**Product**
A ready-to-fly quadcopter camera drone for beginners. A consumer brand sells it as a gift and has it made under contract.

**Why**
First-time pilots want live pictures without learning to balance an aircraft. They will crash it, and they will want to fly again at once.

**Goals**
- Holds its height with the sticks released.
- Forward-looking camera with live view on a phone.
- Lights that tell nose from tail.
- Battery changed by hand, without tools.
- Clean, glossy white top to the body: no assembly screws or moulding marks.

**Targets**
- 100,000 a year.
- Six minutes of flight on a charge.
- Ready to fly: at most 150 g, 350 mm square with propellers turning, 90 mm high.
- Packs with propellers off into a tray 220 mm square.
- Still climbs when the battery is nearly flat.
- Handset range of 50 m in the open.
- Survives a hard landing that puts 18 N down through the body.
- A blocked propeller must not overheat anything.

**Use**
Indoors, and outdoors in calm, dry weather. The radio and the battery must pass the usual approvals.

**Must fit**
The brand's existing propeller guards. About each rotor axis they need:
- a round step 14.4 mm across at its top, with sides at 6°;
- two 2.6 mm peg holes, 13.4 mm out, 74° either side of the outward direction;
- a hole for a 1.7 mm screw, 11.6 mm outward;
- an outer rim of 16.6 mm radius;
- a 1 mm eye, 17 mm outward.

**Cost**
A cheap product. Cost comes before performance.

**Maker**
A general toy and small-appliance contractor with its own toolroom. It has plastics, metalwork, electronics, printing, textile and packaging lines, and the usual suppliers of catalogue parts.

The designer's answer:

**Lift from one cheap cell**

The weight comes first, because everything else has to be lifted. Four small brushed motors weigh 4 × 5.65 = 22.6 g and a 750 mAh cell 21 g. With shells, drives, boards and camera the parts as drawn come to about 142 g, and I allow 4 g for leads and the boards' components. I size hover for the sum, 146 g, or 36.5 g a rotor.

The cheapest drive is a propeller straight on the motor shaft. A 65 mm propeller suits such a motor's speed, but ideal hover power for a given thrust goes as one over the diameter, so it needs 150/65 = 2.3 times the power of a 150 mm one. That would empty the cell in little over three minutes. A 150 mm propeller straight on the shaft fails too. It takes about 4.7 mN·m in hover, and an 8.5 mm coreless motor gives about 0.6 mN·m per ampere. That makes 7.8 A, while the blocked winding draws only 3.7 V / 0.72 Ω = 5.1 A.

So I gear it. Ten teeth drive 52, a ratio of 5.2. Hover at 4,250 rpm then asks 4.7/5.2 = 0.9 mN·m of the motor at 22,100 rpm and about 1.5 A. Full throttle is about 4,950 rpm and 6.3 mN·m at the rotor, or 1.2 mN·m and 2 A at the motor.

The rotors stand 160 mm apart, which leaves 10 mm between neighbouring 150 mm discs. The size limits would allow 170 mm propellers at 180 mm spacing, and those would save 12% of ideal power. They also lengthen the arms, the blades and the flow path in the shells, so I stay with the smaller aircraft.

**One drive, made four times**

Each motor stands pinion down on the arm, 12.4 mm inboard of its rotor. Seats moulded into the shells could hold motor and rotor, but the gear's centre distance would then depend on how two large thin mouldings meet. A single nylon holder carries both instead: a split clamp for the can and a tube for the rotor shaft. Two ribbed legs outboard of the rotor and an ear inboard of the motor take its three screws, and a peg locates it. I estimate that it first rocks near 160 Hz, against 83 Hz for the rotor at full throttle. But two blades excite it twice a turn, at 2 × 82.5 = 165 Hz, so the two meet near full throttle. The holder's legs and plate must be made stiffer before release, and that tested, with the nylon damp.

The teeth are module 0.4. The wheel measures 21.2 mm over its tips and passes the bosses under the holder's legs by about 0.35 mm, so it cannot grow. Tooth force at full throttle is 6.3 N·mm / 10.4 mm = 0.6 N. On teeth 2 mm wide that is about 2.5 MPa at the root, which moulded teeth carry easily: handbooks allow them 10 MPa or more. The wheel is acetal and the pinion nylon, because unlike plastics wear each other less.

Ball bearings would mean eight per aircraft. The lower bush sees about 0.76 N sideways on 2 × 2 mm at 0.51 m/s, or 0.1 MPa·m/s, which is very little for oil-soaked bronze, good for about 1.8. Two 2 × 5 × 2 mm bushes a rotor will do, 16.6 mm apart between centres. The shaft is hardened steel, 1.96 mm where it runs. Under lift the wheel's hub bears on the lower bush. At rest the acetal sleeve on top of the shaft sits on the upper one.

The propeller drops over that sleeve and is held by one screw from above. Two flats carry the torque, so an ordinary right-hand screw serves both senses of rotation. The blades are polypropylene, which bends in a crash. I load each with 0.275 N, about a tenth more than its share of the thrust on a full cell. Acting about 49 mm beyond the hub, that gives 13 N·mm on a section of 14 × 1.25 mm there, or about 4 MPa.

**Two shells with a clean top**

A centre box with four separate arms would need smaller tools. It would also add four mouldings and at least eight screws to each aircraft, which is 800,000 screws a year. Two X-shaped ABS shells, parted at mid-height, give hollow arms that carry the leads. At 100,000 a year their moulds are worth paying for.

The walls are 0.9 mm. All 15 shell screws enter from below, and the upper shell's sprue stands inside the crown, so neither shows on top. The upper bosses are only 3.2 mm across and cored up to the skin, to limit sink. Slotted caps over the motors let their heat out. The blades pass over these caps with more than 4 mm to spare. The pods carry the guards' step, peg holes, rim, screw hole and eye at the given places.

The lower shell carries everything else, so the aircraft can be built and plugged together in the open. A slide from the tail forms its battery bay.

**Cell, current and leads**

Hover draws 4 × 1.5 A for the motors and 0.39 A for lamps and camera, about 6.4 A. The peak is near 8.5 A. A slide switch for that current would be large, so a small one works transistors that cut the whole supply.

Six minutes of that take 0.64 Ah. A 600 mAh cell would be 10 mm shorter, but it doesn't hold so much, so I use 750 mAh. The cell measures 25 × 52 × 8 mm and stands 4 mm out of its bay, for finger and thumb. A hinged door covers cell and plug. Its floor is a sprung loop that catches a tooth by 1.25 mm, and a foam pad holds the cell.

The 36 × 45 mm flight board lies flat above the bay. It holds the controller, 2.4 GHz receiver, inertial sensor, barometer and four motor switches. An open-cell foam lid keeps rotor wash off the barometer, which height hold needs. The receiver's aerial is a 31 mm quarter-wave wire. Each arm carries one pair of leads for its motor and one for its lamp, through notches in the ribs. The front lenses are red and the rear ones green.

The camera is a bought Wi-Fi module in its own ABS case under the bay. Two screws and a plug release it, so a broken one can be changed without opening the body. Two polypropylene skids keep it 9.4 mm off the floor.

**Putting it together**

1. Glue the lenses and lamp boards into the lower shell, and screw in the switch board.
2. Build the four drives on the bench and screw them in.
3. Fit the flight board and plug in the leads.
4. Slide in the cell, plug it in with the switch off, and lay the door into its open cradles.
5. Put on the upper shell, whose rim keeps the hinge down, and screw it from below.
6. Add camera, skids and propellers.

A propeller comes off with one screw. A motor or gear means taking off the propellers and the skids, whose rails cover two shell screws, and then opening the shells.

**Against the brief**

- Size: met. It is 310 mm square over the discs, of 350 allowed, and about 79 mm high, of 90. Without propellers it is 193 mm square, for a tray of 220.
- Mass: to be tested. The 146 g is reckoned from the drawn volumes, with 4 g allowed for leads and components. It is only 4 g under the limit, and the parts have not been weighed.
- Guard fit: met; every interface is at its given size and place: step 14.4 mm at 6°, peg holes 2.6 mm at 13.4 mm and 74°, screw hole at 11.6 mm, rim 16.6 mm, 1 mm eye at 17 mm.
- Battery change without tools: met. A fingernail frees the door's latch, and cell and plug stand out 4 and 4.5 mm to be gripped.
- Lights: met when seen from below, red in front and green behind. The arms hide the lenses from above; the brand has still to say whether that view counts.
- Clean top: no assembly screw or gate mark shows. Sink is to be tested, because the boss walls are about as thick as the skin; if it shows, they must be thinned there.
- Six minutes: to be tested. 0.75 Ah / 6.4 A is 7.0 minutes if the cell is drained, and the controller lands before that. Six minutes take 0.64 Ah, which leaves about 15% in reserve. A timed hover must show that the controller does not land sooner.
- Climb on a nearly flat battery: to be tested, because the margin is thin. I expect 39 g a rotor at 3.5 V, or 156 g in all. That is 1.07 times the 146 g hover figure, and it only just lifts the 150 g limit. A full cell gives about 1.4 times. That stays open: if the test shows no climb, weight must come off, or the controller must land at a higher voltage, which shortens the flight.
- Hard landing: to be tested. With all 18 N on one skid I get about 11 MPa in its legs.
- Blocked propeller: missed. Each motor has a current shunt, and the firmware is to hold it to 2 A and stop all four motors if the block persists. That is still to be tested. The main rail has no fuse beyond the cell's protection board. That board must pass 8.5 A, so it will not stop the 5.1 A of a blocked motor whose switch has failed closed. The aircraft must not go on sale until the controller can also cut the whole supply, and keep it cut, when a motor draws current against its command. The controller is fed through the main switch and loses its own supply with it, so a latch fed straight from the cell must hold that switch open until the pilot turns the power off. The latch's circuit, its room on the flight board, and the current and delay at which it trips have to be worked out. The model does not have this cut-off yet.
- Range, height hold, self-levelling, live view, and radio and battery approvals: to be tested.
- Flying again after a crash: not shown. Drops onto pods, propellers and camera have to be tried.
- Cost: not costed. Parts, moulds and labour have to be priced, and mould cycles reckoned for 100,000 a year.

Three other risks remain. The upper shell's flow path is over 140 times its wall, and I estimate about 124 MPa to fill it, near the limit of an ordinary machine. A filling analysis must settle wall and gate before the mould is cut. The pinion's 0.04 mm press on the motor shaft also needs a slip test. The blades will bend upward a little in flight, by an estimated 1 mm, also to be tested.

design.py (build123d, millimetres) builds the pieces and their assembly, and ends with product, the parts list, where each made piece names the folder of its shop programs. Its other words: bodies: what moves as one, the first standing still; joins: how the copies of a body hold; joints: a tree, each at 0 in the pose drawn; after: joints that move first; holds_by: the pair that keeps a setting, or hand, or load; stops: copies that meet at the end of a range; couples: gears, screws, belts and cables; cables: drawn only; order: each copy with the way it comes from, and how far; show: about six seconds of the product at work; comes_out: pulls right out; limbs: a latch, tab or flap that bends as part of its piece; yearly: how many are made in a year; spec: the ratings, loads, sizes and flows of such a product; turn: leaves its place by turning; drives: what moves each axis; balances: it walks, flies, swims or balances. Part 1 of 2:

FILE: design.py
"""Toy camera quadcopter: two moulded shells, four geared coreless drives, one cell, a flight board and a Wi-Fi camera.

The nose points to -y. Heights are measured from the seam between the shells. On an arm, x runs out along it from the body's centre and y across it.
"""
import functools
from math import acos, atan, cos, degrees, hypot, pi, radians, sin, sqrt, tan

from build123d import *


# Airframe
SPACING = 160
ARM = SPACING / sqrt(2)  # body centre to rotor axis
CORNERS = ("front right", "rear right", "rear left", "front left")
HEADINGS = (-45, 45, 135, 225)  # of the four arms
QUADRANTS = ((1, -1), (1, 1), (-1, 1), (-1, -1))
SENSES = (-1, 1, -1, 1)  # -1: clockwise from above
BLADE_ANGLES = (31, 99, 79, 135)
SEAM = 42  # above the floor
WALL, RIB, THIN_RIB, ROOT_R = 0.9, 1, 0.45, 0.5  # the thin rib stands behind the glossy skin
DRAFT, CORE_DRAFT, SKIN_DRAFT = 1.5, 0.6, 3

# Skin: the seam's outline along half an arm, and the sections above and below it. Pairs give the body's centre, then the pod.
WAIST, POD_R = 36.8, 16
OUTLINE = [(34.5, 19.5), (44, 15.4), (58, 11.7), (70, 9.9), (80, 9.4), (90, 10.4), (101, 14)]
FAN = 0.55  # share of the outline over which the sections swing from the waist to square across the arm
TOP_SKIN = dict(reach=90, height=(23, 7.5), full=(1, 1.3), soft=(0.08, 0.5))  # soft: how round the ridge is
BELLY_SKIN = dict(reach=58, height=(-14, -10.5), full=(1, 2.6), soft=(1, 1))

# Motor cap and pod
CAP_X, CAP_L, CAP_W, CAP_FOOT, CAP_TOP, CAP_DRAFT, CAP_EDGE = 99.7, 18.5, 13, 3, 22, 6, 1.5
SLOT_W, SLOT_FOOT, SLOT_IN = 2.2, 12.5, 4.3
SLOTS = [(97, 135), (98.3, 90), (103.5, 80)]  # each vent: where it points from, and which way
TONGUE_FROM, TONGUE_TO, TONGUE_R, TONGUE_TOP = 62, 79, 4.8, 9.4
COLLAR_D, COLLAR_TOP, COLLAR_EDGE, TUBE_HOLE, TUBE_HOLE_FROM = 14.4, 8.4, 1.2, 7.8, 107
BEAD_OUT, BEAD_H, BEAD_ANGLE = 0.6, 1.3, 170
GUARD_BOSS_X, GUARD_BOSS_TOP, GUARD_PEG_D, GUARD_PEG_R, GUARD_PEG_ANGLE = 124.7, 6.8, 2.6, 13.4, 74
LUG_W, LUG_OUT, LUG_H, LUG_EYE_D, LUG_EYE_R = 3.5, 2.4, 2, 1, 17

# Screws: 1.7 mm thread-forming screws in the shells, 2 mm in the propellers
SCREW_D, PILOT, CLEAR, BOSS_D, SLIM_BOSS_D, WELL_D = 1.7, 1.35, 1.9, 3.6, 3.2, 4.1
STUB, SHORT, LONG, PROP_SCREW_D = 4, 5, 6, 2
POD_JOINT, BODY_JOINT, JOINT_FLOOR, SPIGOT = -3, 2, 1.2, 0.8  # where the shells' bosses meet
POD_SCREWS, NECK_SCREW_X, WAIST_SCREW_R = [(100, 9.7), (100, -9.7)], 80, 30.5
BODY_SCREWS = [(WAIST_SCREW_R, 0), (-WAIST_SCREW_R, 0), (0, -WAIST_SCREW_R), *[(sx * NECK_SCREW_X / sqrt(2), sy * NECK_SCREW_X / sqrt(2)) for sx, sy in QUADRANTS]]
SPRUE_D, SPRUE_STUB, DRILL_POINT = 3.6, 1.1, 118  # inside the crown
CROSS_RIB_X, WALL_RIBS = 47, (0.22, 0.45)  # wall ribs: shares of the outline

# Bought motor and switch
CORELESS_MOTOR_D = 8.5  # can diameter
CORELESS_MOTOR_L = 20  # can length, without the front bearing's nose
CORELESS_MOTOR_SHAFT = 1.0  # shaft diameter
CORELESS_MOTOR_E = 5  # shaft length from the front face
CORELESS_MOTOR_NOSE = 3.0  # diameter of the front bearing's nose
SLIDE_SWITCH_L = 8.6  # body length along the travel
SLIDE_SWITCH_W = 4.4  # body width
SLIDE_SWITCH_H = 4.5  # body height, along the lever
SLIDE_SWITCH_TURN = 0  # 0: lever up from the board, 90: lever level with the board
SLIDE_SWITCH_MID = 2.25  # height of the body's middle above the board
SLIDE_SWITCH_LEVER = 4  # how far the lever stands out
SLIDE_SWITCH_LEVER_X = 2  # lever size along the travel
SLIDE_SWITCH_LEVER_Y = 1.5  # lever size across
SLIDE_SWITCH_TRAVEL = 2  # travel from one position to the next
SLIDE_SWITCH_WAYS = 2  # positions
SLIDE_SWITCH_PINS = [[-2, 0], [0, 0], [2, 0]]  # pins' places on the board, x and y
SLIDE_SWITCH_PEGS = [-4.1, 4.1]  # x of the frame's solder legs, if it has them
SLIDE_SWITCH_PIN = 0.6  # pin width

# Drive
MODULE, PINION_TEETH, GEAR_TEETH, SHIFT, ADDENDUM, BACKLASH, PRESSURE_ANGLE = 0.4, 10, 52, 0.35, 0.9, 0.09, 20
CENTRES = MODULE * (PINION_TEETH + GEAR_TEETH) / 2
RATIO = GEAR_TEETH / PINION_TEETH
PLATE_Z, PLATE_T, PLATE_BAR = -3.6, 1.1, 4.4
MOTOR_Z = PLATE_Z + PLATE_T
EAR_SCREW, EAR_PEG = (-19, 6.5), (-19, -6.5)
LEG_R, LEG_ANGLE, LEG_W, LEG_TO, LEG_RIB, LEG_FOOT = 12.8, 46, 4, 14.1, 7, -9.2
LEG_SCREWS = [(LEG_R * cos(radians(LEG_ANGLE)), side * LEG_R * sin(radians(LEG_ANGLE))) for side in (1, -1)]
HOLDER_SCREWS = [EAR_SCREW, *LEG_SCREWS]
TUBE_D, TUBE_TOP, TUBE_BORE, CLAMP_TOP, WEB_TOP, CLAMP_GRIP = 6.8, 15, 4.2, 6, 5, 0.1
BUSH_D, BUSH_BORE, BUSH_L, BUSH_CHAMFER, BUSH_GRIP = 5, 2, 2, 0.15, 0.06  # ISO 2795
SHAFT_D, SHAFT_Z, SHAFT_L, KNURL_L = 1.96, -7.6, 31, 3.5
STEM_D = 1.85  # the upper end, whose knurl stands 1.95 across and so passes the bushes
PRESS, KNURL_GRIP, END_PLAY, PLAY, LEAD_IN = 0.04, 0.1, 0.2, 0.2, 0.3
HUB_BORE, SLEEVE_BORE = SHAFT_D - KNURL_GRIP, STEM_D - KNURL_GRIP
GEAR_Z, GEAR_W, GEAR_HUB_D, GEAR_RIM, SPOKES, SPOKE_W = -6.5, 2, 4.4, 1.1, 6, 1.3
PINION_Z, PINION_W = -7.2, 3.4
SLEEVE_Z, SLEEVE_D, SLEEVE_FLATS, SLEEVE_COLLAR = TUBE_TOP + END_PLAY, 4.7, 4, 1.5
SLEEVE_STEP = SHAFT_Z + SHAFT_L + 0.6
VENT_RINGS, VENT_W, VENT_BAR = (4, 8), 2, 1.8
GILLS, GILL_Y, GILL_L, GILL_W, GILL_ANGLE = (50.5, 53.5, 56.5), 7.8, 3.4, 1.2, 60  # vents beside each lamp

# Propeller
PROP_TOP, PROP_R, CONING = 35, 75, 2.5
ROOT_HALF, TIP_HALF, CORNER_R, CORNER_Y = 7.2, 5.2, 23, 16.3  # the trailing edge's corner
ROOT_ANGLE, TIP_ANGLE, ROOT_T, TIP_T = 22, 11, 1.3, 0.8
HUB_D, HUB_L, SCREW_WELL_D, SCREW_WELL, HUB_FLOOR = 7.2, 17.5, 5, 3.5, 1.2
HUB_HOLE, HUB_PLAY = 2.2, 0.04  # the socket's taper centres the propeller on its sleeve
SLEEVE_TOP = PROP_TOP - SCREW_WELL - HUB_FLOOR

# Lamps
LAMP_X, LAMP_L, LAMP_W, LAMP_T, LEDGE_Z, LENS_DEPTH, LENS_RIM = 62, 22, 8, 0.8, -8.3, 3, 1.1
LAMP_PADS = [(-8, 1.1), (-8, -1.1)]

# Battery bay and door
CELL_W, CELL_L, CELL_T = 25, 52, 8  # pouch cell 802550
BAY_W, BAY_FRONT, BAY_END, BAY_FLOOR, BAY_ROOF = 26, -22, 26, -18.2, -9.5  # the cell stands 4 out of the mouth, for finger and thumb
BAY_OUTER, BAY_BOTTOM, BAY_TOP = 28.8, -19.6, -8.1
ROOF_WINDOWS, ROOF_WINDOW = (-3.5, 11.5), (17, 12)
DOOR_T, DOOR_GAP, DOOR_OPEN, HINGE_Y, PEG_D, PEG_L = 1.2, 0.15, 116, 36.7, 1.8, 1.8
HINGE_Z, NOTCH_W, CHEEK_T = -DOOR_T - DOOR_GAP, BAY_OUTER + 0.6, 1.3
LATCH_L, LATCH_W, LATCH_TIP_W, LATCH_T, LATCH_BAR, LATCH_BEND = 18, 24, 12, 1.2, 2.2, 6
TOOTH_W, TOOTH_L, TOOTH_H, TOOTH_R = 3.6, 3.3, 1.5, 1
LATCH_Z, CATCH_Y = BAY_BOTTOM - 0.25 - LATCH_T / 2, HINGE_Y - LATCH_L + LATCH_BAR  # the pad holds the bar against the tooth
CELL_PAD_X, CELL_PAD_W, CELL_PAD_H, CELL_PAD_T, CELL_LEAD_X = -4, 16, 8, 7, 8.5  # the pad is squeezed to 5.5, and takes cells of 51 to 53

# Flight board and electrics
BOARD_W, BOARD_L, BOARD_T, BOARD_Y, BOARD_Z, BOARD_HOLE, BOARD_CORNER = 36, 45, 1, 1.5, -2.5, 2, 2
BOARD_SCREWS = [(x, y) for x in (-15, 15) for y in (-18, 18)]
MOTOR_SOCKET_AT, LAMP_SOCKET_AT = (14.4, 11, (-90, 90, 90, -90)), (14.8, 3.2, (90, 90, -90, -90))  # x, y, and the turn of each
MOTOR_PLUG = dict(pins=2, pitch=2, length=5.9, width=4.5, height=6)  # JST PH
LAMP_PLUG = dict(pins=2, pitch=1.25, length=4.25, width=3.2, height=4.2)  # Molex PicoBlade
CAMERA_PLUG = dict(pins=3, pitch=1.25, length=5.5, width=3.2, height=4.2)  # Molex PicoBlade 53047 and 51021
LINK_PLUG = dict(pins=4, pitch=1.25, length=6.75, width=3.2, height=4.2)  # Molex PicoBlade
CELL_PLUG = dict(pins=0, pitch=2, length=6.6, width=4.6, height=6)  # single-cell flight plug
SOCKET_WALL, SOCKET_FLOOR, PLUG_OUT, CELL_PLUG_OUT, CELL_PLUG_PULL, CELL_PIN_D, CELL_PIN_BACK = 0.6, 1.2, 1.5, 4.5, 11, 0.9, 0.8
CELL_PINS = [(side * CELL_PLUG["pitch"] / 2, BAY_END - CELL_PLUG["height"] - CELL_PIN_BACK) for side in (1, -1)]
LINK_SOCKET_AT, AERIAL_PAD = (-8, 21.4), (9, -19)
BAROMETER_AT, FOAM_D, FOAM_T, RING_HOLE, RING_T = (0, 12), 10, 3, 4, 2

# Switch board in the belly. It lies face down; its x runs to the tail, its y to the right.
BELLY_AT, BELLY_Z, BELLY_L, BELLY_W, BELLY_T = (-21.5, 8), -7.8, 27, 8, 0.8
BELLY_SCREWS, SWITCH_X, CAMERA_SOCKET_X, SWITCH_HOLE = [(-11, 0), (11, 0)], -3.2, 5.2, 1.2
BELLY_PADS = [(2.6 + 1.5 * k, -2.7) for k in range(LINK_PLUG["pins"])]
BELLY_PLACE = Pos(*BELLY_AT, BELLY_Z + BELLY_T) * Rot(0, 0, 90) * Rot(180, 0, 0)

# Camera
CAMERA_Y, CAMERA_W, CAMERA_L, CAMERA_HALF, CAMERA_CORNER, CAMERA_EDGE, CAMERA_WALL = -5, 24, 38, 6.5, 5, 2, 1.1
CAMERA_EAR_X, CAMERA_SCREWS, CAMERA_VENTS = 17, [(5, 12), (-5, -4)], (2, 4.5, 7)
CAMERA_BOARD_Y, CAMERA_BOARD_W, CAMERA_BOARD_L, CAMERA_BOARD_T = 3.5, 20, 26, 0.8
LENS_BLOCK, LENS_BLOCK_L, LENS_D, LENS_OUT = 8.5, 5, 7, 1.5
CAMERA_PEG_D, CAMERA_LEAD_Y, LENS_BACK = 4, 12, CAMERA_BOARD_L / 2 - CAMERA_BOARD_Y
CAMERA_Z = BAY_BOTTOM - CAMERA_HALF

# Landing skids
SKID_X, SKID_Y, SKID_Z, SKID_FOOT, SKID_BEND, SKID_SECTION = 33, 27, -12.5, 35, 9, (5, 3.8)
SKID_SCREW_IN, SKID_HEEL, SKID_PAD_D, SKID_PAD_T, SKID_CHEEK, SKID_PEG_D, SKID_PEG_H = 5, 7.5, 7, 2, 7, 2.5, 2.4
SKID_SCREWS = [(sx * (SKID_X - SKID_SCREW_IN), sy * SKID_Y) for sx, sy in QUADRANTS]

UP, DOWN = (Align.CENTER, Align.CENTER, Align.MIN), (Align.CENTER, Align.CENTER, Align.MAX)
CUT = Mode.SUBTRACT


def post(d, tip, root, mode=Mode.ADD, draft=CORE_DRAFT):
    """A drafted round post or hole along z: d across at the height tip, wider toward the height root."""
    radii = (d / 2, d / 2 + abs(root - tip) * tan(radians(draft)))
    with Locations((0, 0, min(tip, root))):
        Cone(*(radii if tip < root else radii[::-1]), abs(root - tip), align=UP, mode=mode)


def pad(length, width, tip, root, corner=0, mode=Mode.ADD, draft=CORE_DRAFT):
    """A drafted block or pocket along z, of that size at the height tip. A corner of half the width makes its ends round."""
    ends = []
    for z in (tip, root):
        more = abs(z - tip) * tan(radians(draft))
        with BuildSketch(Plane.XY.offset(z)) as end:
            if corner == width / 2:
                SlotOverall(length + 2 * more, width + 2 * more)
            elif corner:
                RectangleRounded(length + 2 * more, width + 2 * more, corner + more)
            else:
                Rectangle(length + 2 * more, width + 2 * more)
        ends.append(end.wire())
    add(Solid.make_loft([wire.moved(Pos(0, 0, z)) for wire, z in zip(ends, (tip, root))], ruled=True), mode=mode)


def turned(outline, mode=Mode.ADD):
    """Revolves an outline of (radius, height) about z."""
    with BuildSketch(Plane.XZ) as section:
        Polygon(*outline, align=None)
    add(Solid.revolve(section.sketch.face(), 360, Axis.Z), mode=mode)


def on_arms():
    return PolarLocations(0, len(HEADINGS), HEADINGS[0])


# The skin
def seam_line():
    waist = WAIST / sqrt(2)
    return Edge.make_spline([(waist, waist), *OUTLINE, (ARM, POD_R)], [Vector(1, -1).normalized(), (1, 0)], scale=False)


def skin_rows(reach, height, full, soft):
    """Sections of half an arm from the waist to the rotor, each from the ridge down to the seam."""
    seam, rows = seam_line(), []
    for s in (i / 27 for i in range(28)):
        edge = seam @ s
        ridge = Vector(edge.X - WAIST / sqrt(2) * max(1 - s / FAN, 0) ** 2, 0)
        rows.append([])
        for t in (sin(pi / 4 * (j / 16 + (j / 16) ** 2)) for j in range(17)):
            p = ridge + (edge - ridge) * t
            dome = cos(pi / 2 * min(p.length / reach, 1)) ** 2
            h, n, e = (pod + (centre - pod) * dome for centre, pod in (height, full, soft))
            out = abs(p.X * p.Y / (edge.X * edge.Y)) ** n  # 0 on the ridge, 1 at the seam
            z = h * sqrt(1 - (hypot(out, e) - e) / (hypot(1, e) - e)) if t < 1 else 0
            rows[-1].append(p + (ridge - edge).normalized() * abs(z) * t * tan(radians(SKIN_DRAFT)) + Vector(0, 0, z))
    return rows


def inset(rows, wall):
    """The sections moved inward by the wall; their ends stay in the planes of symmetry and of the seam."""
    last, seam, side = len(rows) - 1, len(rows[0]) - 1, 1 if rows[0][0].Z > 0 else -1

    def moved(i, j):
        n = (rows[min(i + 1, last)][j] - rows[max(i - 1, 0)][j]).cross(rows[i][min(j + 1, seam)] - rows[i][max(j - 1, 0)])
        x, y = ((n.X + n.Y) / 2 * (j > 0),) * 2 if i == 0 else (n.X * (i < last), n.Y * (j > 0))
        return rows[i][j] - Vector(x, y, n.Z * (j < seam)).normalized() * side * wall

    return [[moved(i, j) for j in range(seam + 1)] for i in range(last + 1)]


def skin(shape, wall=0):
    """The body on one side of the seam: half an arm is lofted, mirrored, closed by its pod's round end and patterned."""
    sections = [Edge.make_spline(row, parameters=list(range(len(row)))) for row in inset(skin_rows(**shape), wall)]
    flank = Shell.make_loft([Wire(section) for section in sections]).face()
    pod_end = Face.revolve(sections[-1], 180, Axis((ARM, 0, 0), (0, 0, -1)))
    sheet = Shell([face.rotate(Axis.Z, a) for a in HEADINGS for face in (flank, flank.mirror(Plane.XZ), pod_end)])
    seam = Face(Wire([edge for edge in sheet.edges() if abs((edge @ 0.5).Z) < 1e-4]))
    return Solid(Shell([*sheet.faces(), seam])).fix()


def motor_cap(wall=0):
    with BuildPart() as cap:
        with Locations((CAP_X, 0)):
            pad(CAP_L - 2 * wall, CAP_W - 2 * wall, CAP_TOP - wall, CAP_FOOT - wall, CAP_W / 2 - wall, draft=CAP_DRAFT)
        fillet(cap.edges().group_by(Axis.Z)[-1], CAP_EDGE - wall)
    return cap.part


def tongue(wall=0):
    """The low, round end of an arm's ridge."""
    ridge = Axis((0, 0, TONGUE_TOP - TONGUE_R), (1, 0, 0))
    with BuildPart() as nose:
        with BuildSketch(Plane.XY.offset(ridge.position.Z)):
            with Locations(((TONGUE_FROM + TONGUE_TO) / 2, 0)):
                SlotCenterToCenter(TONGUE_TO - TONGUE_FROM, 2 * (TONGUE_R - wall))
            split(bisect_by=Plane.XZ, keep=Keep.BOTTOM)
        revolve(axis=ridge, revolution_arc=180)
    return nose.part


def collar(wall=0):
    """The round step on which a guard centres."""
    with BuildPart() as step:
        with Locations((ARM, 0)):
            post(COLLAR_D - 2 * wall, COLLAR_TOP - wall, CAP_FOOT + 1 - wall, draft=CAP_DRAFT)
        fillet(step.edges().group_by(Axis.Z)[-1], COLLAR_EDGE - wall)
    return step.part


# Upper shell
@functools.cache
def upper_outside():
    with BuildPart() as bead:  # on which a guard seats
        with BuildSketch(Plane.XZ):
            Polygon((POD_R - BEAD_OUT, 0), (POD_R + BEAD_OUT, 0), (POD_R + BEAD_OUT - 0.1, BEAD_H), (POD_R - BEAD_OUT, BEAD_H), align=None)
        revolve(revolution_arc=BEAD_ANGLE)
    with BuildPart() as arm:
        add(tongue())
        add(collar())
        with Locations((ARM, 0)):
            add(bead.part, rotation=(0, 0, -BEAD_ANGLE / 2))
        with Locations((GUARD_BOSS_X, 0)):
            post(BOSS_D + 0.4, GUARD_BOSS_TOP, CAP_FOOT, draft=SKIN_DRAFT)
    with BuildPart() as outside:
        add(skin(TOP_SKIN))
        with on_arms():
            add(motor_cap())
            add(arm.part)
    return outside.part


@functools.cache
def upper_room():
    with BuildPart() as room:
        add(skin(TOP_SKIN, WALL))
        with on_arms():
            add(motor_cap(WALL))
            add(tongue(WALL))
            add(collar(WALL))
    return room.part


def upper_boss(joint):
    """Slim, and cored up to the skin, so that the skin does not sink over it."""
    with BuildPart() as boss:
        post(SLIM_BOSS_D, joint, CAP_TOP)
        post(PILOT - 2 * (CAP_TOP - joint - LONG) * tan(radians(CORE_DRAFT)), CAP_TOP, joint, CUT)
        with Locations((0, 0, joint)):
            Cone(CLEAR / 2, PILOT / 2, LEAD_IN, align=UP, mode=CUT)
    return boss.part


@functools.cache
def upper_fittings():
    """Bosses and ribs inside the upper shell"""
    with BuildPart() as arm:
        with Locations(*POD_SCREWS):
            add(upper_boss(POD_JOINT))
        with Locations((GUARD_BOSS_X, 0)):
            post(SLIM_BOSS_D, GUARD_BOSS_TOP - SHORT - WALL, COLLAR_TOP)
        split(bisect_by=Plane.XY.offset(COLLAR_TOP), keep=Keep.BOTTOM)
        with Locations((ARM - CENTRES + CORELESS_MOTOR_D / 2 - 0.5, 0)):  # finger that keeps the motor in its seat
            pad(3, THIN_RIB, MOTOR_Z + CORELESS_MOTOR_L + PLAY, CAP_TOP)
    with BuildPart() as fittings:
        with on_arms():
            add(arm.part)
        with Locations(*BODY_SCREWS):
            add(upper_boss(BODY_JOINT))
        crown = TOP_SKIN["height"][0]  # the sprue's stub, as the drill leaves it
        turned([(0, crown), (SPRUE_D / 2, crown), (SPRUE_D / 2, crown - WALL - SPRUE_STUB), (0, crown - WALL - SPRUE_STUB + SPRUE_D / 2 / tan(radians(DRILL_POINT / 2)))])
    return fittings.part


@functools.cache
def upper_openings():
    with BuildPart() as arm:
        for x, angle in SLOTS:
            with Locations(*[Location((x, 0), side * angle) * Pos(SLOT_IN + 3, 0) for side in (1, -1)]):
                pad(6, SLOT_W, SLOT_FOOT, CAP_TOP + 1, 0.6)
        with Locations((ARM, 0)):
            with PolarLocations(GUARD_PEG_R, 2, -GUARD_PEG_ANGLE, 2 * GUARD_PEG_ANGLE, endpoint=True):
                post(GUARD_PEG_D, 1.5, COLLAR_TOP)
        with Locations((GUARD_BOSS_X, 0)):
            post(PILOT, GUARD_BOSS_TOP - SHORT, COLLAR_TOP)
        with BuildSketch(Plane.XY.offset(CAP_TOP + 1)):  # way for the holder's tube, open into the cap
            with Locations((ARM, 0)):
                Circle(TUBE_HOLE / 2 + 0.15)
                Rectangle(ARM - TUBE_HOLE_FROM, TUBE_HOLE + 0.3, align=(Align.MAX, Align.CENTER))
        extrude(amount=WEB_TOP + 0.5 - CAP_TOP - 1, taper=CORE_DRAFT)
    with BuildPart() as openings:
        with on_arms():
            add(arm.part)
    return openings.part


def make_upper_shell():
    with BuildPart() as shell:
        add(upper_outside())
        add(upper_room().cut(upper_fittings()), mode=CUT)
        add(upper_fittings().split(Plane.XY, Keep.BOTTOM))
        add(upper_openings(), mode=CUT)
    return shell.part


# Lower shell
def skid_seats(reach):
    """The middle of each stretch that runs from a skid's peg so far inward."""
    return Locations(*[(sx * (SKID_X - reach / 2), sy * SKID_Y) for sx, sy in QUADRANTS])


def on_belly(*places):
    """Places on the switch board, seen from above."""
    return Locations(*[tuple((BELLY_PLACE * Pos(*at)).position)[:2] for at in places])


def wall_rib(foot):
    """A rib on a wall whose outside is x = 0, with a tongue that rises inside the other shell."""
    with BuildPart() as rib:
        with Locations((1.8, 0)):
            pad(3, RIB, 1.2, foot)
        with Locations((0, 0, -0.3)):
            Box(2 * (WALL + 0.4), 2 * RIB, 2, align=UP, mode=CUT)
    return rib.part


@functools.cache
def lower_outside():
    with BuildPart() as tooth:  # for the door's latch, with its lead-in
        with BuildSketch(Plane.YZ):
            with Locations((CATCH_Y, BAY_BOTTOM)):
                Polygon((0, 0), (0, -TOOTH_H), (TOOTH_L / 3, -TOOTH_H), (TOOTH_L, 0), align=None)
        extrude(amount=TOOTH_W / 2, both=True)
        fillet(tooth.edges().filter_by(Axis.Z), TOOTH_R)
    with BuildPart() as parts:
        with Locations((0, (BAY_FRONT + BAY_END) / 2)):
            pad(BAY_OUTER, BAY_END - BAY_FRONT + 2 * RIB, BAY_BOTTOM, -1.5, RIB)
        with Locations((0, CAMERA_Y)):
            pad(2 * CAMERA_EAR_X + BOSS_D, BOSS_D, BAY_BOTTOM, BAY_ROOF, BOSS_D / 2)
        post(CAMERA_PEG_D, BAY_BOTTOM - TOOTH_H, BAY_BOTTOM)  # locates the camera
        add(tooth.part)
        with skid_seats(SKID_HEEL):
            pad(SKID_HEEL + SKID_PAD_D, SKID_PAD_D, SKID_Z, BAY_ROOF, SKID_PAD_D / 2, draft=SKIN_DRAFT)
        with on_arms():
            with Locations((ARM + POD_R + LUG_OUT / 2 - 0.6, 0)):  # lug on which a guard hooks
                pad(LUG_OUT + 1.2, LUG_W, -LUG_H, 0, RIB, draft=SKIN_DRAFT)
            with Locations(*[(ARM + x, y) for x, y in LEG_SCREWS]):  # feet that hold the pilot holes of the holder's legs
                post(SLIM_BOSS_D, LEG_FOOT, PLATE_Z - WALL, draft=SKIN_DRAFT)
    with BuildPart() as outside:
        add(skin(BELLY_SKIN))
        add(parts.part)
    return outside.part


@functools.cache
def lower_room():
    with BuildPart() as room:
        add(skin(BELLY_SKIN, WALL))
        with on_arms():
            with Locations(*[(ARM + x, y) for x, y in LEG_SCREWS]):
                post(CLEAR, LEG_FOOT + WALL / 2, PLATE_Z)
    return room.part


def lower_boss(joint):
    """With a cup in which the upper shell's boss seats."""
    with BuildPart() as boss:
        post(WELL_D + 2 * WALL, joint + SPIGOT, BELLY_SKIN["height"][0])
        post(SLIM_BOSS_D + PLAY, joint, joint + 2 * SPIGOT, CUT, SKIN_DRAFT)
    return boss.part


def screw_well(joint):
    with BuildPart() as well:
        post(WELL_D, joint - JOINT_FLOOR, BAY_BOTTOM)
        post(CLEAR, joint + 0.3, joint - JOINT_FLOOR)
    return well.part


@functools.cache
def lower_fittings():
    """Bay, bosses, seats and ribs inside the lower shell."""
    foot = BELLY_SKIN["height"][0]
    with BuildPart() as arm:
        with Locations(*[(x, 1.4 * y) for x, y in POD_SCREWS]):  # webs to the wall
            pad(WELL_D + RIB, 4, POD_JOINT + SPIGOT, foot)
        with Locations(*POD_SCREWS):
            add(lower_boss(POD_JOINT))
            post(SLIM_BOSS_D + PLAY, POD_JOINT, POD_JOINT + 2 * SPIGOT, CUT, SKIN_DRAFT)
        with Locations(*[(ARM + x, y) for x, y in HOLDER_SCREWS]):
            post(BOSS_D, PLATE_Z, foot)
            post(PILOT, MOTOR_Z - SHORT - 0.7, 0, CUT)
        with Locations((ARM + EAR_PEG[0], EAR_PEG[1])):  # locates the holder
            post(CLEAR + WALL, PLATE_Z, foot)
            post(CLEAR - 0.15, MOTOR_Z + 0.8, PLATE_Z)
        with Locations((LAMP_X, 0)):
            pad(LAMP_L + 2 * LENS_RIM, LAMP_W + 2 * LENS_RIM, LEDGE_Z, foot, LAMP_W / 2 + LENS_RIM)
        with Locations((CROSS_RIB_X, 0)):
            pad(RIB, 2 * POD_R, -1, foot)
            pad(3 * RIB, 6, -5, 0, mode=CUT, draft=SKIN_DRAFT)  # notch for the leads
        seam = seam_line()
        ribs = [Location(Vector((seam @ s).X, side * (seam @ s).Y), side * (degrees(atan((seam % s).Y / (seam % s).X)) - 90)) for s in WALL_RIBS for side in (1, -1)]
        with Locations(*ribs):
            add(wall_rib(foot))
    with BuildPart() as fittings:
        with Locations((0, (BAY_FRONT + BAY_END) / 2)):
            pad(BAY_OUTER, BAY_END - BAY_FRONT + 2 * RIB, BAY_TOP, foot, RIB)
        with Locations(*[(0, y) for y in ROOF_WINDOWS]):
            pad(*ROOF_WINDOW, BAY_ROOF - 1, 0, 2, CUT)
        with Locations((0, BAY_END - RIB + POD_R / 2)):  # wall and cheeks round the door's notch
            pad(NOTCH_W + 2 * CHEEK_T, POD_R, -DOOR_GAP, foot, RIB)
        with Locations((0, BAY_END)):  # the battery socket drops in here
            pad(CELL_PLUG["length"] + 3 * PLAY, 4 * RIB, BOARD_Z - CELL_PLUG["width"] - PLAY, 1, mode=CUT)
        with BuildSketch(Plane.YZ):  # cradles for the door's pegs, open to the seam
            with Locations((HINGE_Y, HINGE_Z + PEG_D)):
                SlotCenterToCenter(2 * PEG_D, PEG_D + PLAY, 90)
        extrude(amount=NOTCH_W / 2 + PEG_L + RIB, both=True, mode=CUT)
        with Locations(*BOARD_SCREWS):
            post(BOSS_D, BOARD_Z, foot)
            post(PILOT, BOARD_Z + BOARD_T - SHORT - 0.7, 0, CUT)
        with on_belly(*BELLY_SCREWS):
            post(BOSS_D, BELLY_Z, foot)
            post(PILOT, BELLY_Z + BELLY_T - STUB - 0.55, 0, CUT)
        with Locations(*BODY_SCREWS):
            add(lower_boss(BODY_JOINT))
        with skid_seats(SKID_SCREW_IN):
            pad(SKID_SCREW_IN + SKID_PEG_D + 2, SKID_PEG_D + 2, SKID_Z + SKID_PEG_H + 0.3 + RIB, foot, SKID_PEG_D / 2 + 1)
        with Locations(*SKID_SCREWS):
            post(BOSS_D, SKID_Z - SKID_PAD_T + LONG + 0.7 + RIB, SKID_Z)
        with on_arms():
            add(arm.part)
    return fittings.part


@functools.cache
def lower_openings():
    """What is formed from below: screw wells, pilot holes, vents and windows."""
    below = BAY_BOTTOM - 1
    with BuildPart() as arm:
        with BuildSketch(Plane.XY.offset(LEDGE_Z)):  # vents under the gear
            with Locations((ARM, 0)):
                for r in VENT_RINGS:
                    with BuildSketch(mode=Mode.PRIVATE) as ring:
                        Circle(r + VENT_W / 2)
                        Circle(r - VENT_W / 2, mode=CUT)
                        Rectangle(3 * r, VENT_BAR, 45, mode=CUT)
                        Rectangle(3 * r, VENT_BAR, -45, mode=CUT)
                    add(ring.sketch)
        extrude(amount=-3)
        with Locations((LAMP_X, 0)):
            pad(LAMP_L, LAMP_W, LEDGE_Z + 0.3, below, LAMP_W / 2)
        with Locations(*[Location((x, side * GILL_Y), side * GILL_ANGLE) for x in GILLS for side in (1, -1)]):
            pad(GILL_L, GILL_W, PLATE_Z, BELLY_SKIN["height"][1] - 1, GILL_W / 2)
        with Locations((ARM + LUG_EYE_R, 0)):
            post(LUG_EYE_D, 0, -LUG_H - 1)
        with Locations(*POD_SCREWS):
            add(screw_well(POD_JOINT))
    with BuildPart() as openings:
        with on_arms():
            add(arm.part)
        with Locations(*BODY_SCREWS):
            add(screw_well(BODY_JOINT))
        with Locations(*SKID_SCREWS):
            post(PILOT, SKID_Z - SKID_PAD_T + LONG + 0.7, below)
        with Locations(*[(sx * SKID_X, sy * SKID_Y) for sx, sy in QUADRANTS]):
            post(SKID_PEG_D + 0.1, SKID_Z + SKID_PEG_H + 0.3, below)
        with Locations(*[(side * CAMERA_EAR_X, CAMERA_Y) for side in (1, -1)]):
            post(PILOT, BAY_BOTTOM - JOINT_FLOOR + SHORT + 0.7, below)
        with on_belly((SWITCH_X, 0)):
            pad(SLIDE_SWITCH_W + 2 * PLAY, SLIDE_SWITCH_L + 2 * PLAY, BELLY_Z, below)
        with on_belly((CAMERA_SOCKET_X, 0)):  # clears the head of the camera's plug
            pad(CAMERA_PLUG["width"] + 1, CAMERA_PLUG["length"] + 0.8, BELLY_Z, below)
    return openings.part


def battery_bay():
    """The cell's tunnel, and behind it the notch that the door fills."""
    with BuildPart() as bay:
        with Locations(Location((0, 0, (BAY_FLOOR + BAY_ROOF) / 2), (-90, 0, 0))):
            pad(BAY_W, BAY_ROOF - BAY_FLOOR, BAY_FRONT, BAY_END + 0.5, 0.5, draft=0.5)
        with Locations(Location((0, 0, BAY_BOTTOM / 2), (-90, 0, 0))):
            pad(NOTCH_W, 2 - BAY_BOTTOM, BAY_END, ARM)
    return bay.part


def make_lower_shell():
    with BuildPart() as shell:
        add(lower_outside())
        add(lower_room().cut(lower_fittings()), mode=CUT)
        add(lower_fittings().split(Plane.XY, Keep.TOP))
        add(lower_openings(), mode=CUT)
        add(battery_bay(), mode=CUT)
    return shell.part


def latch_slot():
    """The opening between the latch's legs, in which the shell's tooth catches; it runs out through the door's back."""
    with BuildPart() as slot:
        with Locations(Location((0, 0, LATCH_Z - HINGE_Z), (-90, 0, 0))):
            pad(TOOTH_W + 3 * PLAY, LATCH_T + 1, LATCH_BAR - LATCH_L, 1)
        fillet(slot.edges().filter_by(Axis.Z).group_by(Axis.Y)[0], TOOTH_R)
    return slot.part


def make_battery_door():
    """About its hinge
    A hood over the cell's end, its leads and its plug. The pegs lie in the lower shell's cradles, and the upper shell's rim keeps the knuckle down; the floor is a sprung loop that catches a tooth under the bay.
    """
    latch, depth = LATCH_Z - HINGE_Z, HINGE_Y - BAY_END - DOOR_GAP
    height = LATCH_T / 2 + 0.3 - latch
    with BuildPart() as tongue_part:
        with BuildSketch(Plane.XY.offset(latch)):
            half = [(LATCH_W / 2, -DOOR_T), (LATCH_W / 2 - 0.1, -depth - 0.5), (LATCH_TIP_W / 2, -LATCH_L)]
            Polygon(*[(-x, y) for x, y in half], *half[::-1], align=None)
        extrude(amount=LATCH_T, both=True)
        with Locations(Location((0, 0, latch), (-90, 0, 0))):
            pad(LATCH_W + 1, LATCH_T, -LATCH_L, -DOOR_T, mode=Mode.INTERSECT, draft=0.5)
        chamfer(tongue_part.edges().group_by(Axis.Y)[0].sort_by(Axis.Z)[-1], LATCH_T / 2)  # lead-in, and a nick for the fingernail
    with BuildPart() as door:
        with BuildSketch(Plane.XZ) as plate:
            Rectangle(BAY_OUTER, height, align=(Align.CENTER, Align.MAX))
            fillet(plate.vertices().group_by(Axis.Y)[0], ROOT_R)
        extrude(amount=DOOR_T)
        Cylinder(DOOR_T, BAY_OUTER, rotation=(0, 90, 0))
        Cylinder(PEG_D / 2, BAY_OUTER + 2 * PEG_L, rotation=(0, 90, 0))
        with Locations(*[Location((side * (BAY_OUTER - DOOR_T) / 2, 0, -height / 2), (-90, 0, 0)) for side in (1, -1)]):  # sides, which stop on the bay's mouth
            pad(RIB, height - 3 * ROOT_R, -depth, -DOOR_T, draft=0.5)
        add(tongue_part.part)
        add(latch_slot(), mode=CUT)
    return door.part


def make_cell_pad():
    """Stuck in the door, it presses on the cell's end beside the leads"""
    with BuildPart() as cushion:
        with BuildSketch():
            RectangleRounded(CELL_PAD_W, CELL_PAD_H, RIB)
        extrude(amount=CELL_PAD_T)
    return cushion.part


# Drives, about the rotor's axis
def make_motor_holder():
    """A tube for the bushes on two ribbed legs, and a split clamp for the motor on two ears
    Screwed down on both sides of the rotor, it first rocks at about twice the rotor's highest speed.
    """
    seat, can = (BUSH_D - BUSH_GRIP) / 2, (CORELESS_MOTOR_D - CLAMP_GRIP) / 2
    with BuildPart() as holder:
        with BuildSketch(Plane.XY.offset(PLATE_Z)):
            for turn in (LEG_ANGLE, -LEG_ANGLE):
                Rectangle(POD_R, LEG_W, turn, align=(Align.MIN, Align.CENTER))
            Circle(LEG_TO, mode=Mode.INTERSECT)
            Circle(TUBE_D / 2 + 1)
            Rectangle(CENTRES, TUBE_D, align=(Align.MAX, Align.CENTER))
            with Locations((-CENTRES, 0)):
                Circle(CORELESS_MOTOR_D / 2 + 1.7)
            for ear in (EAR_SCREW, EAR_PEG):
                SlotCenterPoint((Vector(ear) + Vector(-CENTRES, 0)) / 2, ear, PLATE_BAR)
            with Locations(EAR_SCREW, EAR_PEG):
                Circle(CLEAR / 2, mode=CUT)
            for at in LEG_SCREWS:  # forks for the screws
                SlotCenterPoint(Vector(at) * 1.1, at, CLEAR, mode=CUT)
        extrude(amount=PLATE_T)
        post(TUBE_D, TUBE_TOP, MOTOR_Z, draft=1)
        with Locations((-CENTRES, 0)):
            post(CORELESS_MOTOR_D + 2 * PLATE_T, CLAMP_TOP, MOTOR_Z, draft=1)
        fillet(holder.faces().filter_by(Plane.XY).sort_by(Axis.Z)[1].inner_wires().sort_by(SortBy.LENGTH)[-2:].edges(), ROOT_R / 2)
        with Locations((-CENTRES / 2, 0)):
            pad(CENTRES, WALL, WEB_TOP, MOTOR_Z)
        with BuildPart(mode=Mode.PRIVATE) as rib:
            with Locations(((LEG_R - WELL_D / 2) / 2, 0)):
                pad(LEG_R - WELL_D / 2, WALL, MOTOR_Z + LEG_RIB, MOTOR_Z)
            split(bisect_by=Plane((TUBE_D / 2, 0, MOTOR_Z + LEG_RIB - 0.2), z_dir=(LEG_RIB - 1.5, 0, LEG_R - WELL_D / 2 - TUBE_D / 2)), keep=Keep.BOTTOM)
        with PolarLocations(0, 2, -LEG_ANGLE, 2 * LEG_ANGLE, endpoint=True):
            add(rib.part)
        turned([(0, PLATE_Z), (seat + LEAD_IN, PLATE_Z), (seat, PLATE_Z + LEAD_IN), (seat, PLATE_Z + BUSH_L), (TUBE_BORE / 2 - PLAY, PLATE_Z + BUSH_L),
                (TUBE_BORE / 2, TUBE_TOP - BUSH_L), (seat, TUBE_TOP - BUSH_L), (seat, TUBE_TOP - LEAD_IN), (seat + LEAD_IN / 2, TUBE_TOP), (0, TUBE_TOP)], CUT)
        with Locations((-CENTRES, 0)):
            turned([(0, MOTOR_Z), (can, MOTOR_Z), (can, CLAMP_TOP - 2 * LEAD_IN), (can + LEAD_IN, CLAMP_TOP), (0, CLAMP_TOP)], CUT)
            post(2 * (tip_radius(PINION_TEETH, SHIFT) + LEAD_IN), PLATE_Z, MOTOR_Z, CUT)
            pad(3, CORELESS_MOTOR_D + 4, MOTOR_Z + 3, CLAMP_TOP + 1, mode=CUT, draft=DRAFT)
    return holder.part


def make_rotor_shaft():
    """Hardened; knurled at the foot for the gear, and on the thinner stem for the sleeve"""
    with BuildPart() as shaft:
        Cylinder(SHAFT_D / 2, SLEEVE_Z - SHAFT_Z, align=UP)
        Cylinder(STEM_D / 2, SHAFT_L, align=UP)
        rims = shaft.edges().filter_by(GeomType.CIRCLE).group_by(Axis.Z)
        chamfer(rims[0] + rims[-1], LEAD_IN)
    return shaft.part


def tip_radius(teeth, shift):
    return MODULE * (teeth / 2 + ADDENDUM + shift)


def involute_teeth(teeth, shift):
    """A spur wheel's outline, with a tooth on +x."""
    pressure, pitch = radians(PRESSURE_ANGLE), MODULE * teeth / 2
    base, tip, root = pitch * cos(pressure), tip_radius(teeth, shift), pitch + MODULE * (shift - 1.25)
    half = (MODULE * (pi / 2 + 2 * shift * tan(pressure)) - BACKLASH / 2) / (2 * pitch) + tan(pressure) - pressure

    def flank(r, side):
        roll = acos(min(base / r, 1))
        return Vector(r, 0).rotate(Axis.Z, side * degrees(half - tan(roll) + roll))

    start = max(base, root)
    with BuildLine() as tooth:
        for side in (1, -1):
            ThreePointArc(*[flank(start + (tip - start) * f, side) for f in (0, 0.45, 1)])
            if root < start:
                Line(flank(root, side), flank(start, side))
        Line(flank(tip, -1), flank(tip, 1))
        Line(flank(root, 1), flank(root, -1).rotate(Axis.Z, 360 / teeth))
    return Face(Wire([edge.rotate(Axis.Z, k * 360 / teeth) for k in range(teeth) for edge in tooth.edges()]))


def make_spur_gear():
    """Spoked, with a blind hub that is pressed on the shaft's knurl"""
    rim, hub_top = MODULE * (GEAR_TEETH / 2 - SHIFT - 1.25) - GEAR_RIM, PLATE_Z - END_PLAY
    with BuildPart() as gear:
        with BuildSketch(Plane.XY.offset(GEAR_Z)):
            add(involute_teeth(GEAR_TEETH, -SHIFT))
            Circle(rim, mode=CUT)
        extrude(amount=GEAR_W)
        with BuildSketch(Plane.XY.offset(GEAR_Z + GEAR_W / 2)) as web:
            Circle(rim + 0.3)
            Circle(rim - 0.3, mode=CUT)
            Circle(GEAR_HUB_D / 2 + 0.5)
            with PolarLocations(rim / 2, SPOKES):
                Rectangle(rim, SPOKE_W)
            fillet([v for wire in web.face().inner_wires() for v in wire.vertices()], ROOT_R)
        extrude(amount=GEAR_RIM / 2, both=True)
        post(GEAR_HUB_D, hub_top, GEAR_Z + GEAR_W / 2)
        post(GEAR_HUB_D, SHAFT_Z - WALL, GEAR_Z + GEAR_W / 2)
        turned([(0, SHAFT_Z), (HUB_BORE / 2, SHAFT_Z), (HUB_BORE / 2, hub_top - LEAD_IN), (HUB_BORE / 2 + LEAD_IN, hub_top), (0, hub_top)], CUT)
    return gear.part


def make_pinion():
    """Pressed on the motor's shaft"""
    bore = (CORELESS_MOTOR_SHAFT - PRESS) / 2
    with BuildPart() as pinion:
        with BuildSketch():
            add(involute_teeth(PINION_TEETH, SHIFT))
        extrude(amount=PINION_W)
        turned([(0, 0), (bore, 0), (bore, PINION_W - LEAD_IN), (bore + LEAD_IN / 2, PINION_W), (0, PINION_W)], CUT)
    return pinion.part


def keyed_stem(play, foot, mode):
    """The sleeve's stem with its two flats, or with play the propeller's socket for it."""
    ends = []
    for z in (SLEEVE_TOP, foot):
        more = play + 2 * (SLEEVE_TOP - z) * tan(radians(CORE_DRAFT))
        with BuildSketch() as end:
            Circle((SLEEVE_D + more) / 2)
            Rectangle(SLEEVE_FLATS + more, 2 * SLEEVE_D, mode=Mode.INTERSECT)
        ends.append(end.wire().moved(Pos(0, 0, z)))
    add(Solid.make_loft(ends, ruled=True), mode=mode)


def make_drive_sleeve():
    """Pressed on the shaft's upper knurl against a feeler, which sets the end play; its flats key the propeller, and it takes the screw"""
    pilot = 0.8 * PROP_SCREW_D / 2
    with BuildPart() as sleeve:
        post(SLEEVE_D + 1, SLEEVE_Z + SLEEVE_COLLAR, SLEEVE_Z)
        keyed_stem(0, SLEEVE_Z + SLEEVE_COLLAR, Mode.ADD)
        turned([(0, SLEEVE_Z), (SLEEVE_BORE / 2 + LEAD_IN, SLEEVE_Z), (SLEEVE_BORE / 2, SLEEVE_Z + LEAD_IN), (SLEEVE_BORE / 2, SLEEVE_STEP), (pilot - 0.05, SLEEVE_STEP),
                (pilot, SLEEVE_TOP - LEAD_IN), (pilot + LEAD_IN, SLEEVE_TOP), (0, SLEEVE_TOP)], CUT)
    return sleeve.part


# Propellers, with the blades along x
def blade_sheet(sense, top, bottom, half_width, reach, depth=0):
    """The twisted, cambered sheet of both blades, between two shares of its thickness; depth lowers its underside."""
    sections = []
    for x in (reach * i / 16 for i in range(-16, 17)):
        r, trailing = abs(x), -sense if x > 0 else sense
        ease = min(max((r - HUB_D / 2) / (CORNER_R - HUB_D / 2), 0), 1)
        span = (r - CORNER_R) / (PROP_R - CORNER_R)
        slope = tan(radians(ROOT_ANGLE + (TIP_ANGLE - ROOT_ANGLE) * span)) * sin(ease * pi / 2) ** 2
        thick = TIP_T + (ROOT_T - TIP_T) * (1 - r / PROP_R) ** 2
        chords = [(y, trailing * y + ROOT_HALF) for y in (-half_width, 0, half_width)]
        camber = [Vector(x, y, PROP_TOP + CONING * (r / PROP_R) ** 2 - slope * c * (0.6 + 0.4 * c / (ROOT_HALF + CORNER_Y))) for y, c in chords]
        upper, lower = (Edge.make_spline([p - Vector(0, 0, down) for p in camber], parameters=[0, 1, 2]) for down in (top * thick, bottom * thick + depth))
        sections.append(Wire([upper, Edge.make_line(upper @ 1, lower @ 1), lower, Edge.make_line(lower @ 0, upper @ 0)]))
    return Solid.make_loft(sections)


def propeller(sense):
    blade = [(HUB_D, ROOT_HALF), (CORNER_R, CORNER_Y), (PROP_R, TIP_HALF), (PROP_R, -TIP_HALF)]
    hub_foot = PROP_TOP - HUB_L
    with BuildPart() as prop:
        with BuildSketch(Plane.XY.offset(hub_foot)) as plan:
            Polygon(*[(end * x, -sense * end * y) for end in (1, -1) for x, y in blade][::sense], align=None)
            fillet([v for v in plan.vertices() if abs(v.X) > CORNER_R], TIP_HALF - 0.4)
            fillet([v for v in plan.vertices() if abs(v.X) <= CORNER_R], 12)
        extrude(amount=HUB_L + 2 * CONING, dir=(0, 0, 1))
        add(blade_sheet(sense, 0, 1, CORNER_Y + 1, PROP_R + 1), mode=Mode.INTERSECT)
        post(HUB_D, hub_foot, PROP_TOP - ROOT_T / 2)
        post(SCREW_WELL_D, PROP_TOP - SCREW_WELL, PROP_TOP + 1, CUT, DRAFT)
        with Locations((0, 0, SLEEVE_TOP)):
            Cylinder(HUB_HOLE / 2, HUB_FLOOR, align=UP, mode=CUT)
        keyed_stem(HUB_PLAY, hub_foot, CUT)
        with Locations((0, 0, hub_foot)):
            Cone(SLEEVE_D / 2 + 0.5, SLEEVE_FLATS / 2, 0.8, align=UP, mode=CUT)
    return prop.part


def make_clockwise_propeller():
    return propeller(-1)


def make_anticlockwise_propeller():
    return propeller(1)


# Lamps, boards and skids
def make_lamp_lens():
    with BuildPart() as lens:
        pad(LAMP_L - 0.4, LAMP_W - 0.4, -LENS_DEPTH, 0, LAMP_W / 2 - 0.2, draft=DRAFT)
        fillet(lens.edges().group_by(Axis.Z)[0], 1.6)
        pad(LAMP_L + 2 * LENS_RIM + 0.2, LAMP_W + 2 * LENS_RIM + 0.2, LENS_RIM + LAMP_T, 0, LAMP_W / 2 + LENS_RIM + 0.1, draft=DRAFT)
        pad(LAMP_L + 2 * PLAY, LAMP_W + 2 * PLAY, LENS_RIM, LENS_RIM + LAMP_T, LAMP_W / 2 + PLAY, CUT, DRAFT)
        pad(LAMP_L - 0.4 - 2 * LENS_RIM, LAMP_W - 0.4 - 2 * LENS_RIM, LENS_RIM - LENS_DEPTH, LENS_RIM, LAMP_W / 2 - 0.2 - LENS_RIM, CUT, DRAFT)
        fillet(lens.faces().filter_by(Plane.XY).sort_by(Axis.Z)[1].edges(), 0.5)
    return lens.part


def make_lamp_board():
    with BuildPart() as board:
        with BuildSketch():
            SlotOverall(LAMP_L, LAMP_W)
        extrude(amount=LAMP_T)
    return board.part


def pin_places(pins, pitch, **_):
    return [((k - (pins - 1) / 2) * pitch, 0) for k in range(pins)]


def socket_places(at):
    """Pin 1 of every socket, on its -x side, is the plus."""
    x, y, turns = at
    return [Location((sx * x, sy * y), turn) for (sx, sy), turn in zip(QUADRANTS, turns)]


def make_flight_board():
    with BuildPart() as board:
        with BuildSketch():
            with Locations((0, BOARD_Y)):
                RectangleRounded(BOARD_W, BOARD_L, BOARD_CORNER)
            with Locations(*BOARD_SCREWS):
                Circle(BOARD_HOLE / 2, mode=CUT)
            for places, plug in ((socket_places(MOTOR_SOCKET_AT), MOTOR_PLUG), (socket_places(LAMP_SOCKET_AT), LAMP_PLUG), ([LINK_SOCKET_AT], LINK_PLUG)):
                with Locations(*places):
                    with Locations(*pin_places(**plug)):
                        Circle(0.2 * plug["pitch"], mode=CUT)
            with Locations(*CELL_PINS):
                Circle((CELL_PIN_D + PLAY) / 2, mode=CUT)
        extrude(amount=BOARD_T)
    return board.part


def make_switch_board():
    """Carries the power switch and the camera's socket in their windows."""
    with BuildPart() as board:
        with BuildSketch():
            RectangleRounded(BELLY_L, BELLY_W, RIB)
            with Locations(*BELLY_SCREWS):
                Circle(BOARD_HOLE / 2, mode=CUT)
            with Locations((SWITCH_X, 0)):
                with Locations(*[tuple(pin) for pin in SLIDE_SWITCH_PINS], *[(x, 0) for x in SLIDE_SWITCH_PEGS]):
                    Circle(SWITCH_HOLE / 2, mode=CUT)
            with Locations((CAMERA_SOCKET_X, 0)):
                with Locations(*pin_places(**CAMERA_PLUG)):
                    Circle(0.2 * CAMERA_PLUG["pitch"], mode=CUT)
        extrude(amount=BELLY_T)
    return board.part


def make_sensor_ring():
    """Foam tape, sticky on both faces, round the barometer: no adhesive lies over its port."""
    with BuildPart() as ring:
        with BuildSketch():
            Circle(FOAM_D / 2)
            Circle(RING_HOLE / 2, mode=CUT)
        extrude(amount=RING_T)
    return ring.part


def make_sensor_foam():
    """A dry, open-cell lid on the ring, 1 above the barometer: it passes the air's pressure, and keeps off light and rotor wash."""
    with BuildPart() as foam:
        Cylinder(FOAM_D / 2, FOAM_T, align=UP)
    return foam.part


def make_landing_skid():
    """A bow with a pegged, screwed foot on each leg, braced by a cheek each side of the screw; z = 0 is the feet's top."""
    thick, high = SKID_SECTION
    rail = -SEAM - SKID_Z + high / 2
    with BuildPart() as skid:
        with BuildLine(Plane.YZ) as bow:
            leg = [(SKID_Y, -SKID_PAD_T / 2), (SKID_Y, -SKID_BEND), (SKID_FOOT, rail)]
            FilletPolyline(*leg, *[(-y, z) for y, z in leg[::-1]], radius=SKID_BEND)
        with BuildSketch(Plane.XY.offset(-SKID_PAD_T / 2)):
            with Locations((0, SKID_Y)):
                Ellipse(thick / 2, high / 2)
        sweep(path=bow.wire())
        with BuildPart(mode=Mode.PRIVATE) as foot:
            with BuildSketch():
                Circle(SKID_PAD_D / 2)
                with Locations((-SKID_HEEL, 0)):
                    Circle(SKID_PAD_D / 2 - 0.3)
                make_hull()
            extrude(amount=-SKID_CHEEK)
            with BuildSketch(Plane.XZ):
                heel = -SKID_HEEL - SKID_PAD_D / 2
                Polygon((heel, 0), (heel, -SKID_PAD_T / 2), (-SKID_SCREW_IN, 1 - SKID_CHEEK), (0, -SKID_CHEEK), (0, -SKID_PAD_T), (SKID_PAD_D, -SKID_PAD_T / 2), (SKID_PAD_D, 0), align=None)
            extrude(amount=SKID_PAD_D, both=True, mode=Mode.INTERSECT)
            with Locations(Location((0, 0, -SKID_PAD_T - SKID_CHEEK / 2 - 0.03), (0, 90, 0))):  # room for the screw's head
                pad(SKID_CHEEK, WELL_D - 0.3, -thick / 2, heel, ROOT_R, CUT)
            post(SKID_PEG_D, SKID_PEG_H, 0)
            with Locations((-SKID_SCREW_IN, 0)):
                post(CLEAR, -2 * SKID_PAD_T, 0, CUT)
        with Locations((0, SKID_Y), (0, -SKID_Y)):
            add(foot.part)
    return skid.part


# Camera case, about the middle of its seam
def camera_cup(side, wall=0):
    shrink = 2 * wall + 2 * (CAMERA_HALF - wall) * tan(radians(SKIN_DRAFT))
    with BuildPart() as cup:
        pad(CAMERA_W - shrink, CAMERA_L - shrink, side * (CAMERA_HALF - wall), 0, CAMERA_CORNER - shrink / 2, draft=SKIN_DRAFT)
        fillet(cup.edges().group_by(Axis.Z)[-1 if side > 0 else 0], CAMERA_EDGE - wall)
    return cup.part

def lens_seat(side):
    """Two crossed ribs, notched for the lens's block, and half of the window for its barrel."""
    root = side * (CAMERA_HALF - CAMERA_WALL)
    with Locations((0, -LENS_BACK - LENS_BLOCK_L / 2)):
        pad(LENS_BLOCK + 2.6 * RIB, RIB, side * LENS_BLOCK / 4, root)
        pad(RIB, LENS_BLOCK_L + 2.6 * RIB, side * (LENS_D / 2 + 0.1), root)
        Box(LENS_BLOCK + PLAY, LENS_BLOCK_L + PLAY, LENS_BLOCK + PLAY, mode=CUT)
    with Locations((0, -CAMERA_L / 2)):
        Cylinder(LENS_D / 2 + 0.1, 4, rotation=(90, 0, 0), mode=CUT)


def make_camera_top():
    with BuildPart() as top:
        add(camera_cup(1))
        with Locations((0, BOSS_D / 2), (0, -BOSS_D / 2)):  # webs to the ears
            pad(2 * CAMERA_EAR_X, RIB, CAMERA_HALF - CAMERA_EDGE, 0)
        add(camera_cup(1, CAMERA_WALL), mode=CUT)
        with Locations((CAMERA_EAR_X, 0), (-CAMERA_EAR_X, 0)):
            post(WELL_D + 2 * RIB, CAMERA_HALF, 0)
            post(WELL_D, CAMERA_HALF - JOINT_FLOOR, 0, CUT)
            post(CLEAR, CAMERA_HALF, 0, CUT)
        with Locations(*CAMERA_SCREWS):
            post(BOSS_D, CAMERA_BOARD_T / 2, CAMERA_HALF - CAMERA_WALL)
            post(PILOT, CAMERA_HALF - CAMERA_WALL - 0.3, 0, CUT)
        with Locations((0, -CAMERA_Y)):  # for the peg under the bay
            post(CAMERA_PEG_D + PLAY, CAMERA_HALF, 0, CUT)
        with Locations((-CAMERA_W / 2, CAMERA_LEAD_Y)):
            pad(4, 3, 1.8, 0, mode=CUT, draft=SKIN_DRAFT)
        lens_seat(1)
    return top.part


def make_camera_bottom():
    with BuildPart() as ribs:
        with Locations(*[Location((side * CAMERA_W / 2, CAMERA_CORNER + 1.5 - CAMERA_L / 2), 90 + side * 90) for side in (1, -1)]):
            add(wall_rib(-CAMERA_HALF))
    with BuildPart() as bottom:
        add(camera_cup(-1))
        add(camera_cup(-1, CAMERA_WALL).cut(ribs.part), mode=CUT)
        add(ribs.part.split(Plane.XY, Keep.TOP))
        with Locations(*CAMERA_SCREWS):
            post(WELL_D + 2 * RIB, -CAMERA_BOARD_T / 2, CAMERA_WALL - CAMERA_HALF)
            post(WELL_D, -CAMERA_BOARD_T / 2 - JOINT_FLOOR, -CAMERA_HALF, CUT)
            post(CLEAR, 0, -CAMERA_HALF, CUT)
        with Locations(*[(0, y) for y in CAMERA_VENTS]):
            pad(12, 1.2, 2 * CAMERA_WALL - CAMERA_HALF, -CAMERA_HALF, 0.6, CUT)
        lens_seat(-1)
    return bottom.part


# Bought parts
def make_bush():
    with BuildPart() as bush:
        Cylinder(BUSH_D / 2, BUSH_L, align=UP)
        Cylinder(BUSH_BORE / 2, BUSH_L, align=UP, mode=CUT)
        chamfer(bush.edges().filter_by(GeomType.CIRCLE), BUSH_CHAMFER)
    return bush.part


def make_camera_board():
    with BuildPart() as board:
        with Locations((0, CAMERA_BOARD_Y)):
            Box(CAMERA_BOARD_W, CAMERA_BOARD_L, CAMERA_BOARD_T)
        with Locations(*CAMERA_SCREWS):
            Hole(BOARD_HOLE / 2)
        with Locations((0, CAMERA_BOARD_Y + 0.5, CAMERA_BOARD_T / 2)):  # radio's screening can
            Box(14, 9, 1.8, align=UP)
        with Locations((0, CAMERA_BOARD_Y + 0.5, -CAMERA_BOARD_T / 2)):  # video chip
            Box(7, 7, 0.9, align=DOWN)
        with Locations((2 - CAMERA_BOARD_W / 2, CAMERA_LEAD_Y, CAMERA_BOARD_T / 2)):  # the lead's terminal
            Box(3, 5, 1.6, align=UP)
    return board.part


def make_camera_lens():
    front = CAMERA_L / 2 + LENS_OUT
    with BuildPart() as lens:
        with Locations(Location((0, 0, 0), (90, 0, 0))):
            with Locations((0, 0, LENS_BACK)):
                Box(LENS_BLOCK, LENS_BLOCK, LENS_BLOCK_L, align=UP)
            turned([(0, LENS_BACK), (LENS_D / 2, LENS_BACK), (LENS_D / 2, front - 0.3), (LENS_D / 2 - 0.3, front), (2.6, front), (1.4, front - 1), (0, front - 0.6)])
    return lens.part


def make_coreless_motor_can():
    with BuildPart() as can:
        with Locations((0, 0, -CORELESS_MOTOR_L / 2)):
            Cylinder(CORELESS_MOTOR_D / 2, CORELESS_MOTOR_L)
        fillet(can.edges().group_by(Axis.Z)[-1], 0.4)  # drawn can: rounded at the front, rolled over the plastic cap at the rear
        with Locations((0, 0, 0.2)):
            Cylinder(CORELESS_MOTOR_NOSE / 2, 0.6)
        with Locations((0, 0, -CORELESS_MOTOR_L)):
            Cylinder(CORELESS_MOTOR_D / 2 - 0.5, 0.8, mode=Mode.SUBTRACT)  # the rear cap lies 0.4 inside the rim
        with PolarLocations(CORELESS_MOTOR_D * 0.3, 3, 90):
            Hole(0.35, 0.6)  # vent dimples
        with Locations((0, 0, 0.5)):
            Hole(CORELESS_MOTOR_SHAFT / 2 + 0.03, CORELESS_MOTOR_L - 1.5)
    return can.part


def make_coreless_motor_shaft():
    with BuildPart() as shaft:
        with Locations((0, 0, CORELESS_MOTOR_E)):
            Cylinder(CORELESS_MOTOR_SHAFT / 2, CORELESS_MOTOR_E + CORELESS_MOTOR_L - 3, align=(Align.CENTER, Align.CENTER, Align.MAX))
        chamfer(shaft.edges().group_by(Axis.Z)[-1], 0.1)
    return shaft.part


def make_cell():
    with BuildPart() as cell:
        Box(CELL_W, CELL_L, CELL_T, align=UP)
        fillet(cell.edges().filter_by(Axis.Y), 2)
        fillet(cell.faces().filter_by(Plane.XZ).edges(), 0.8)
    return cell.part
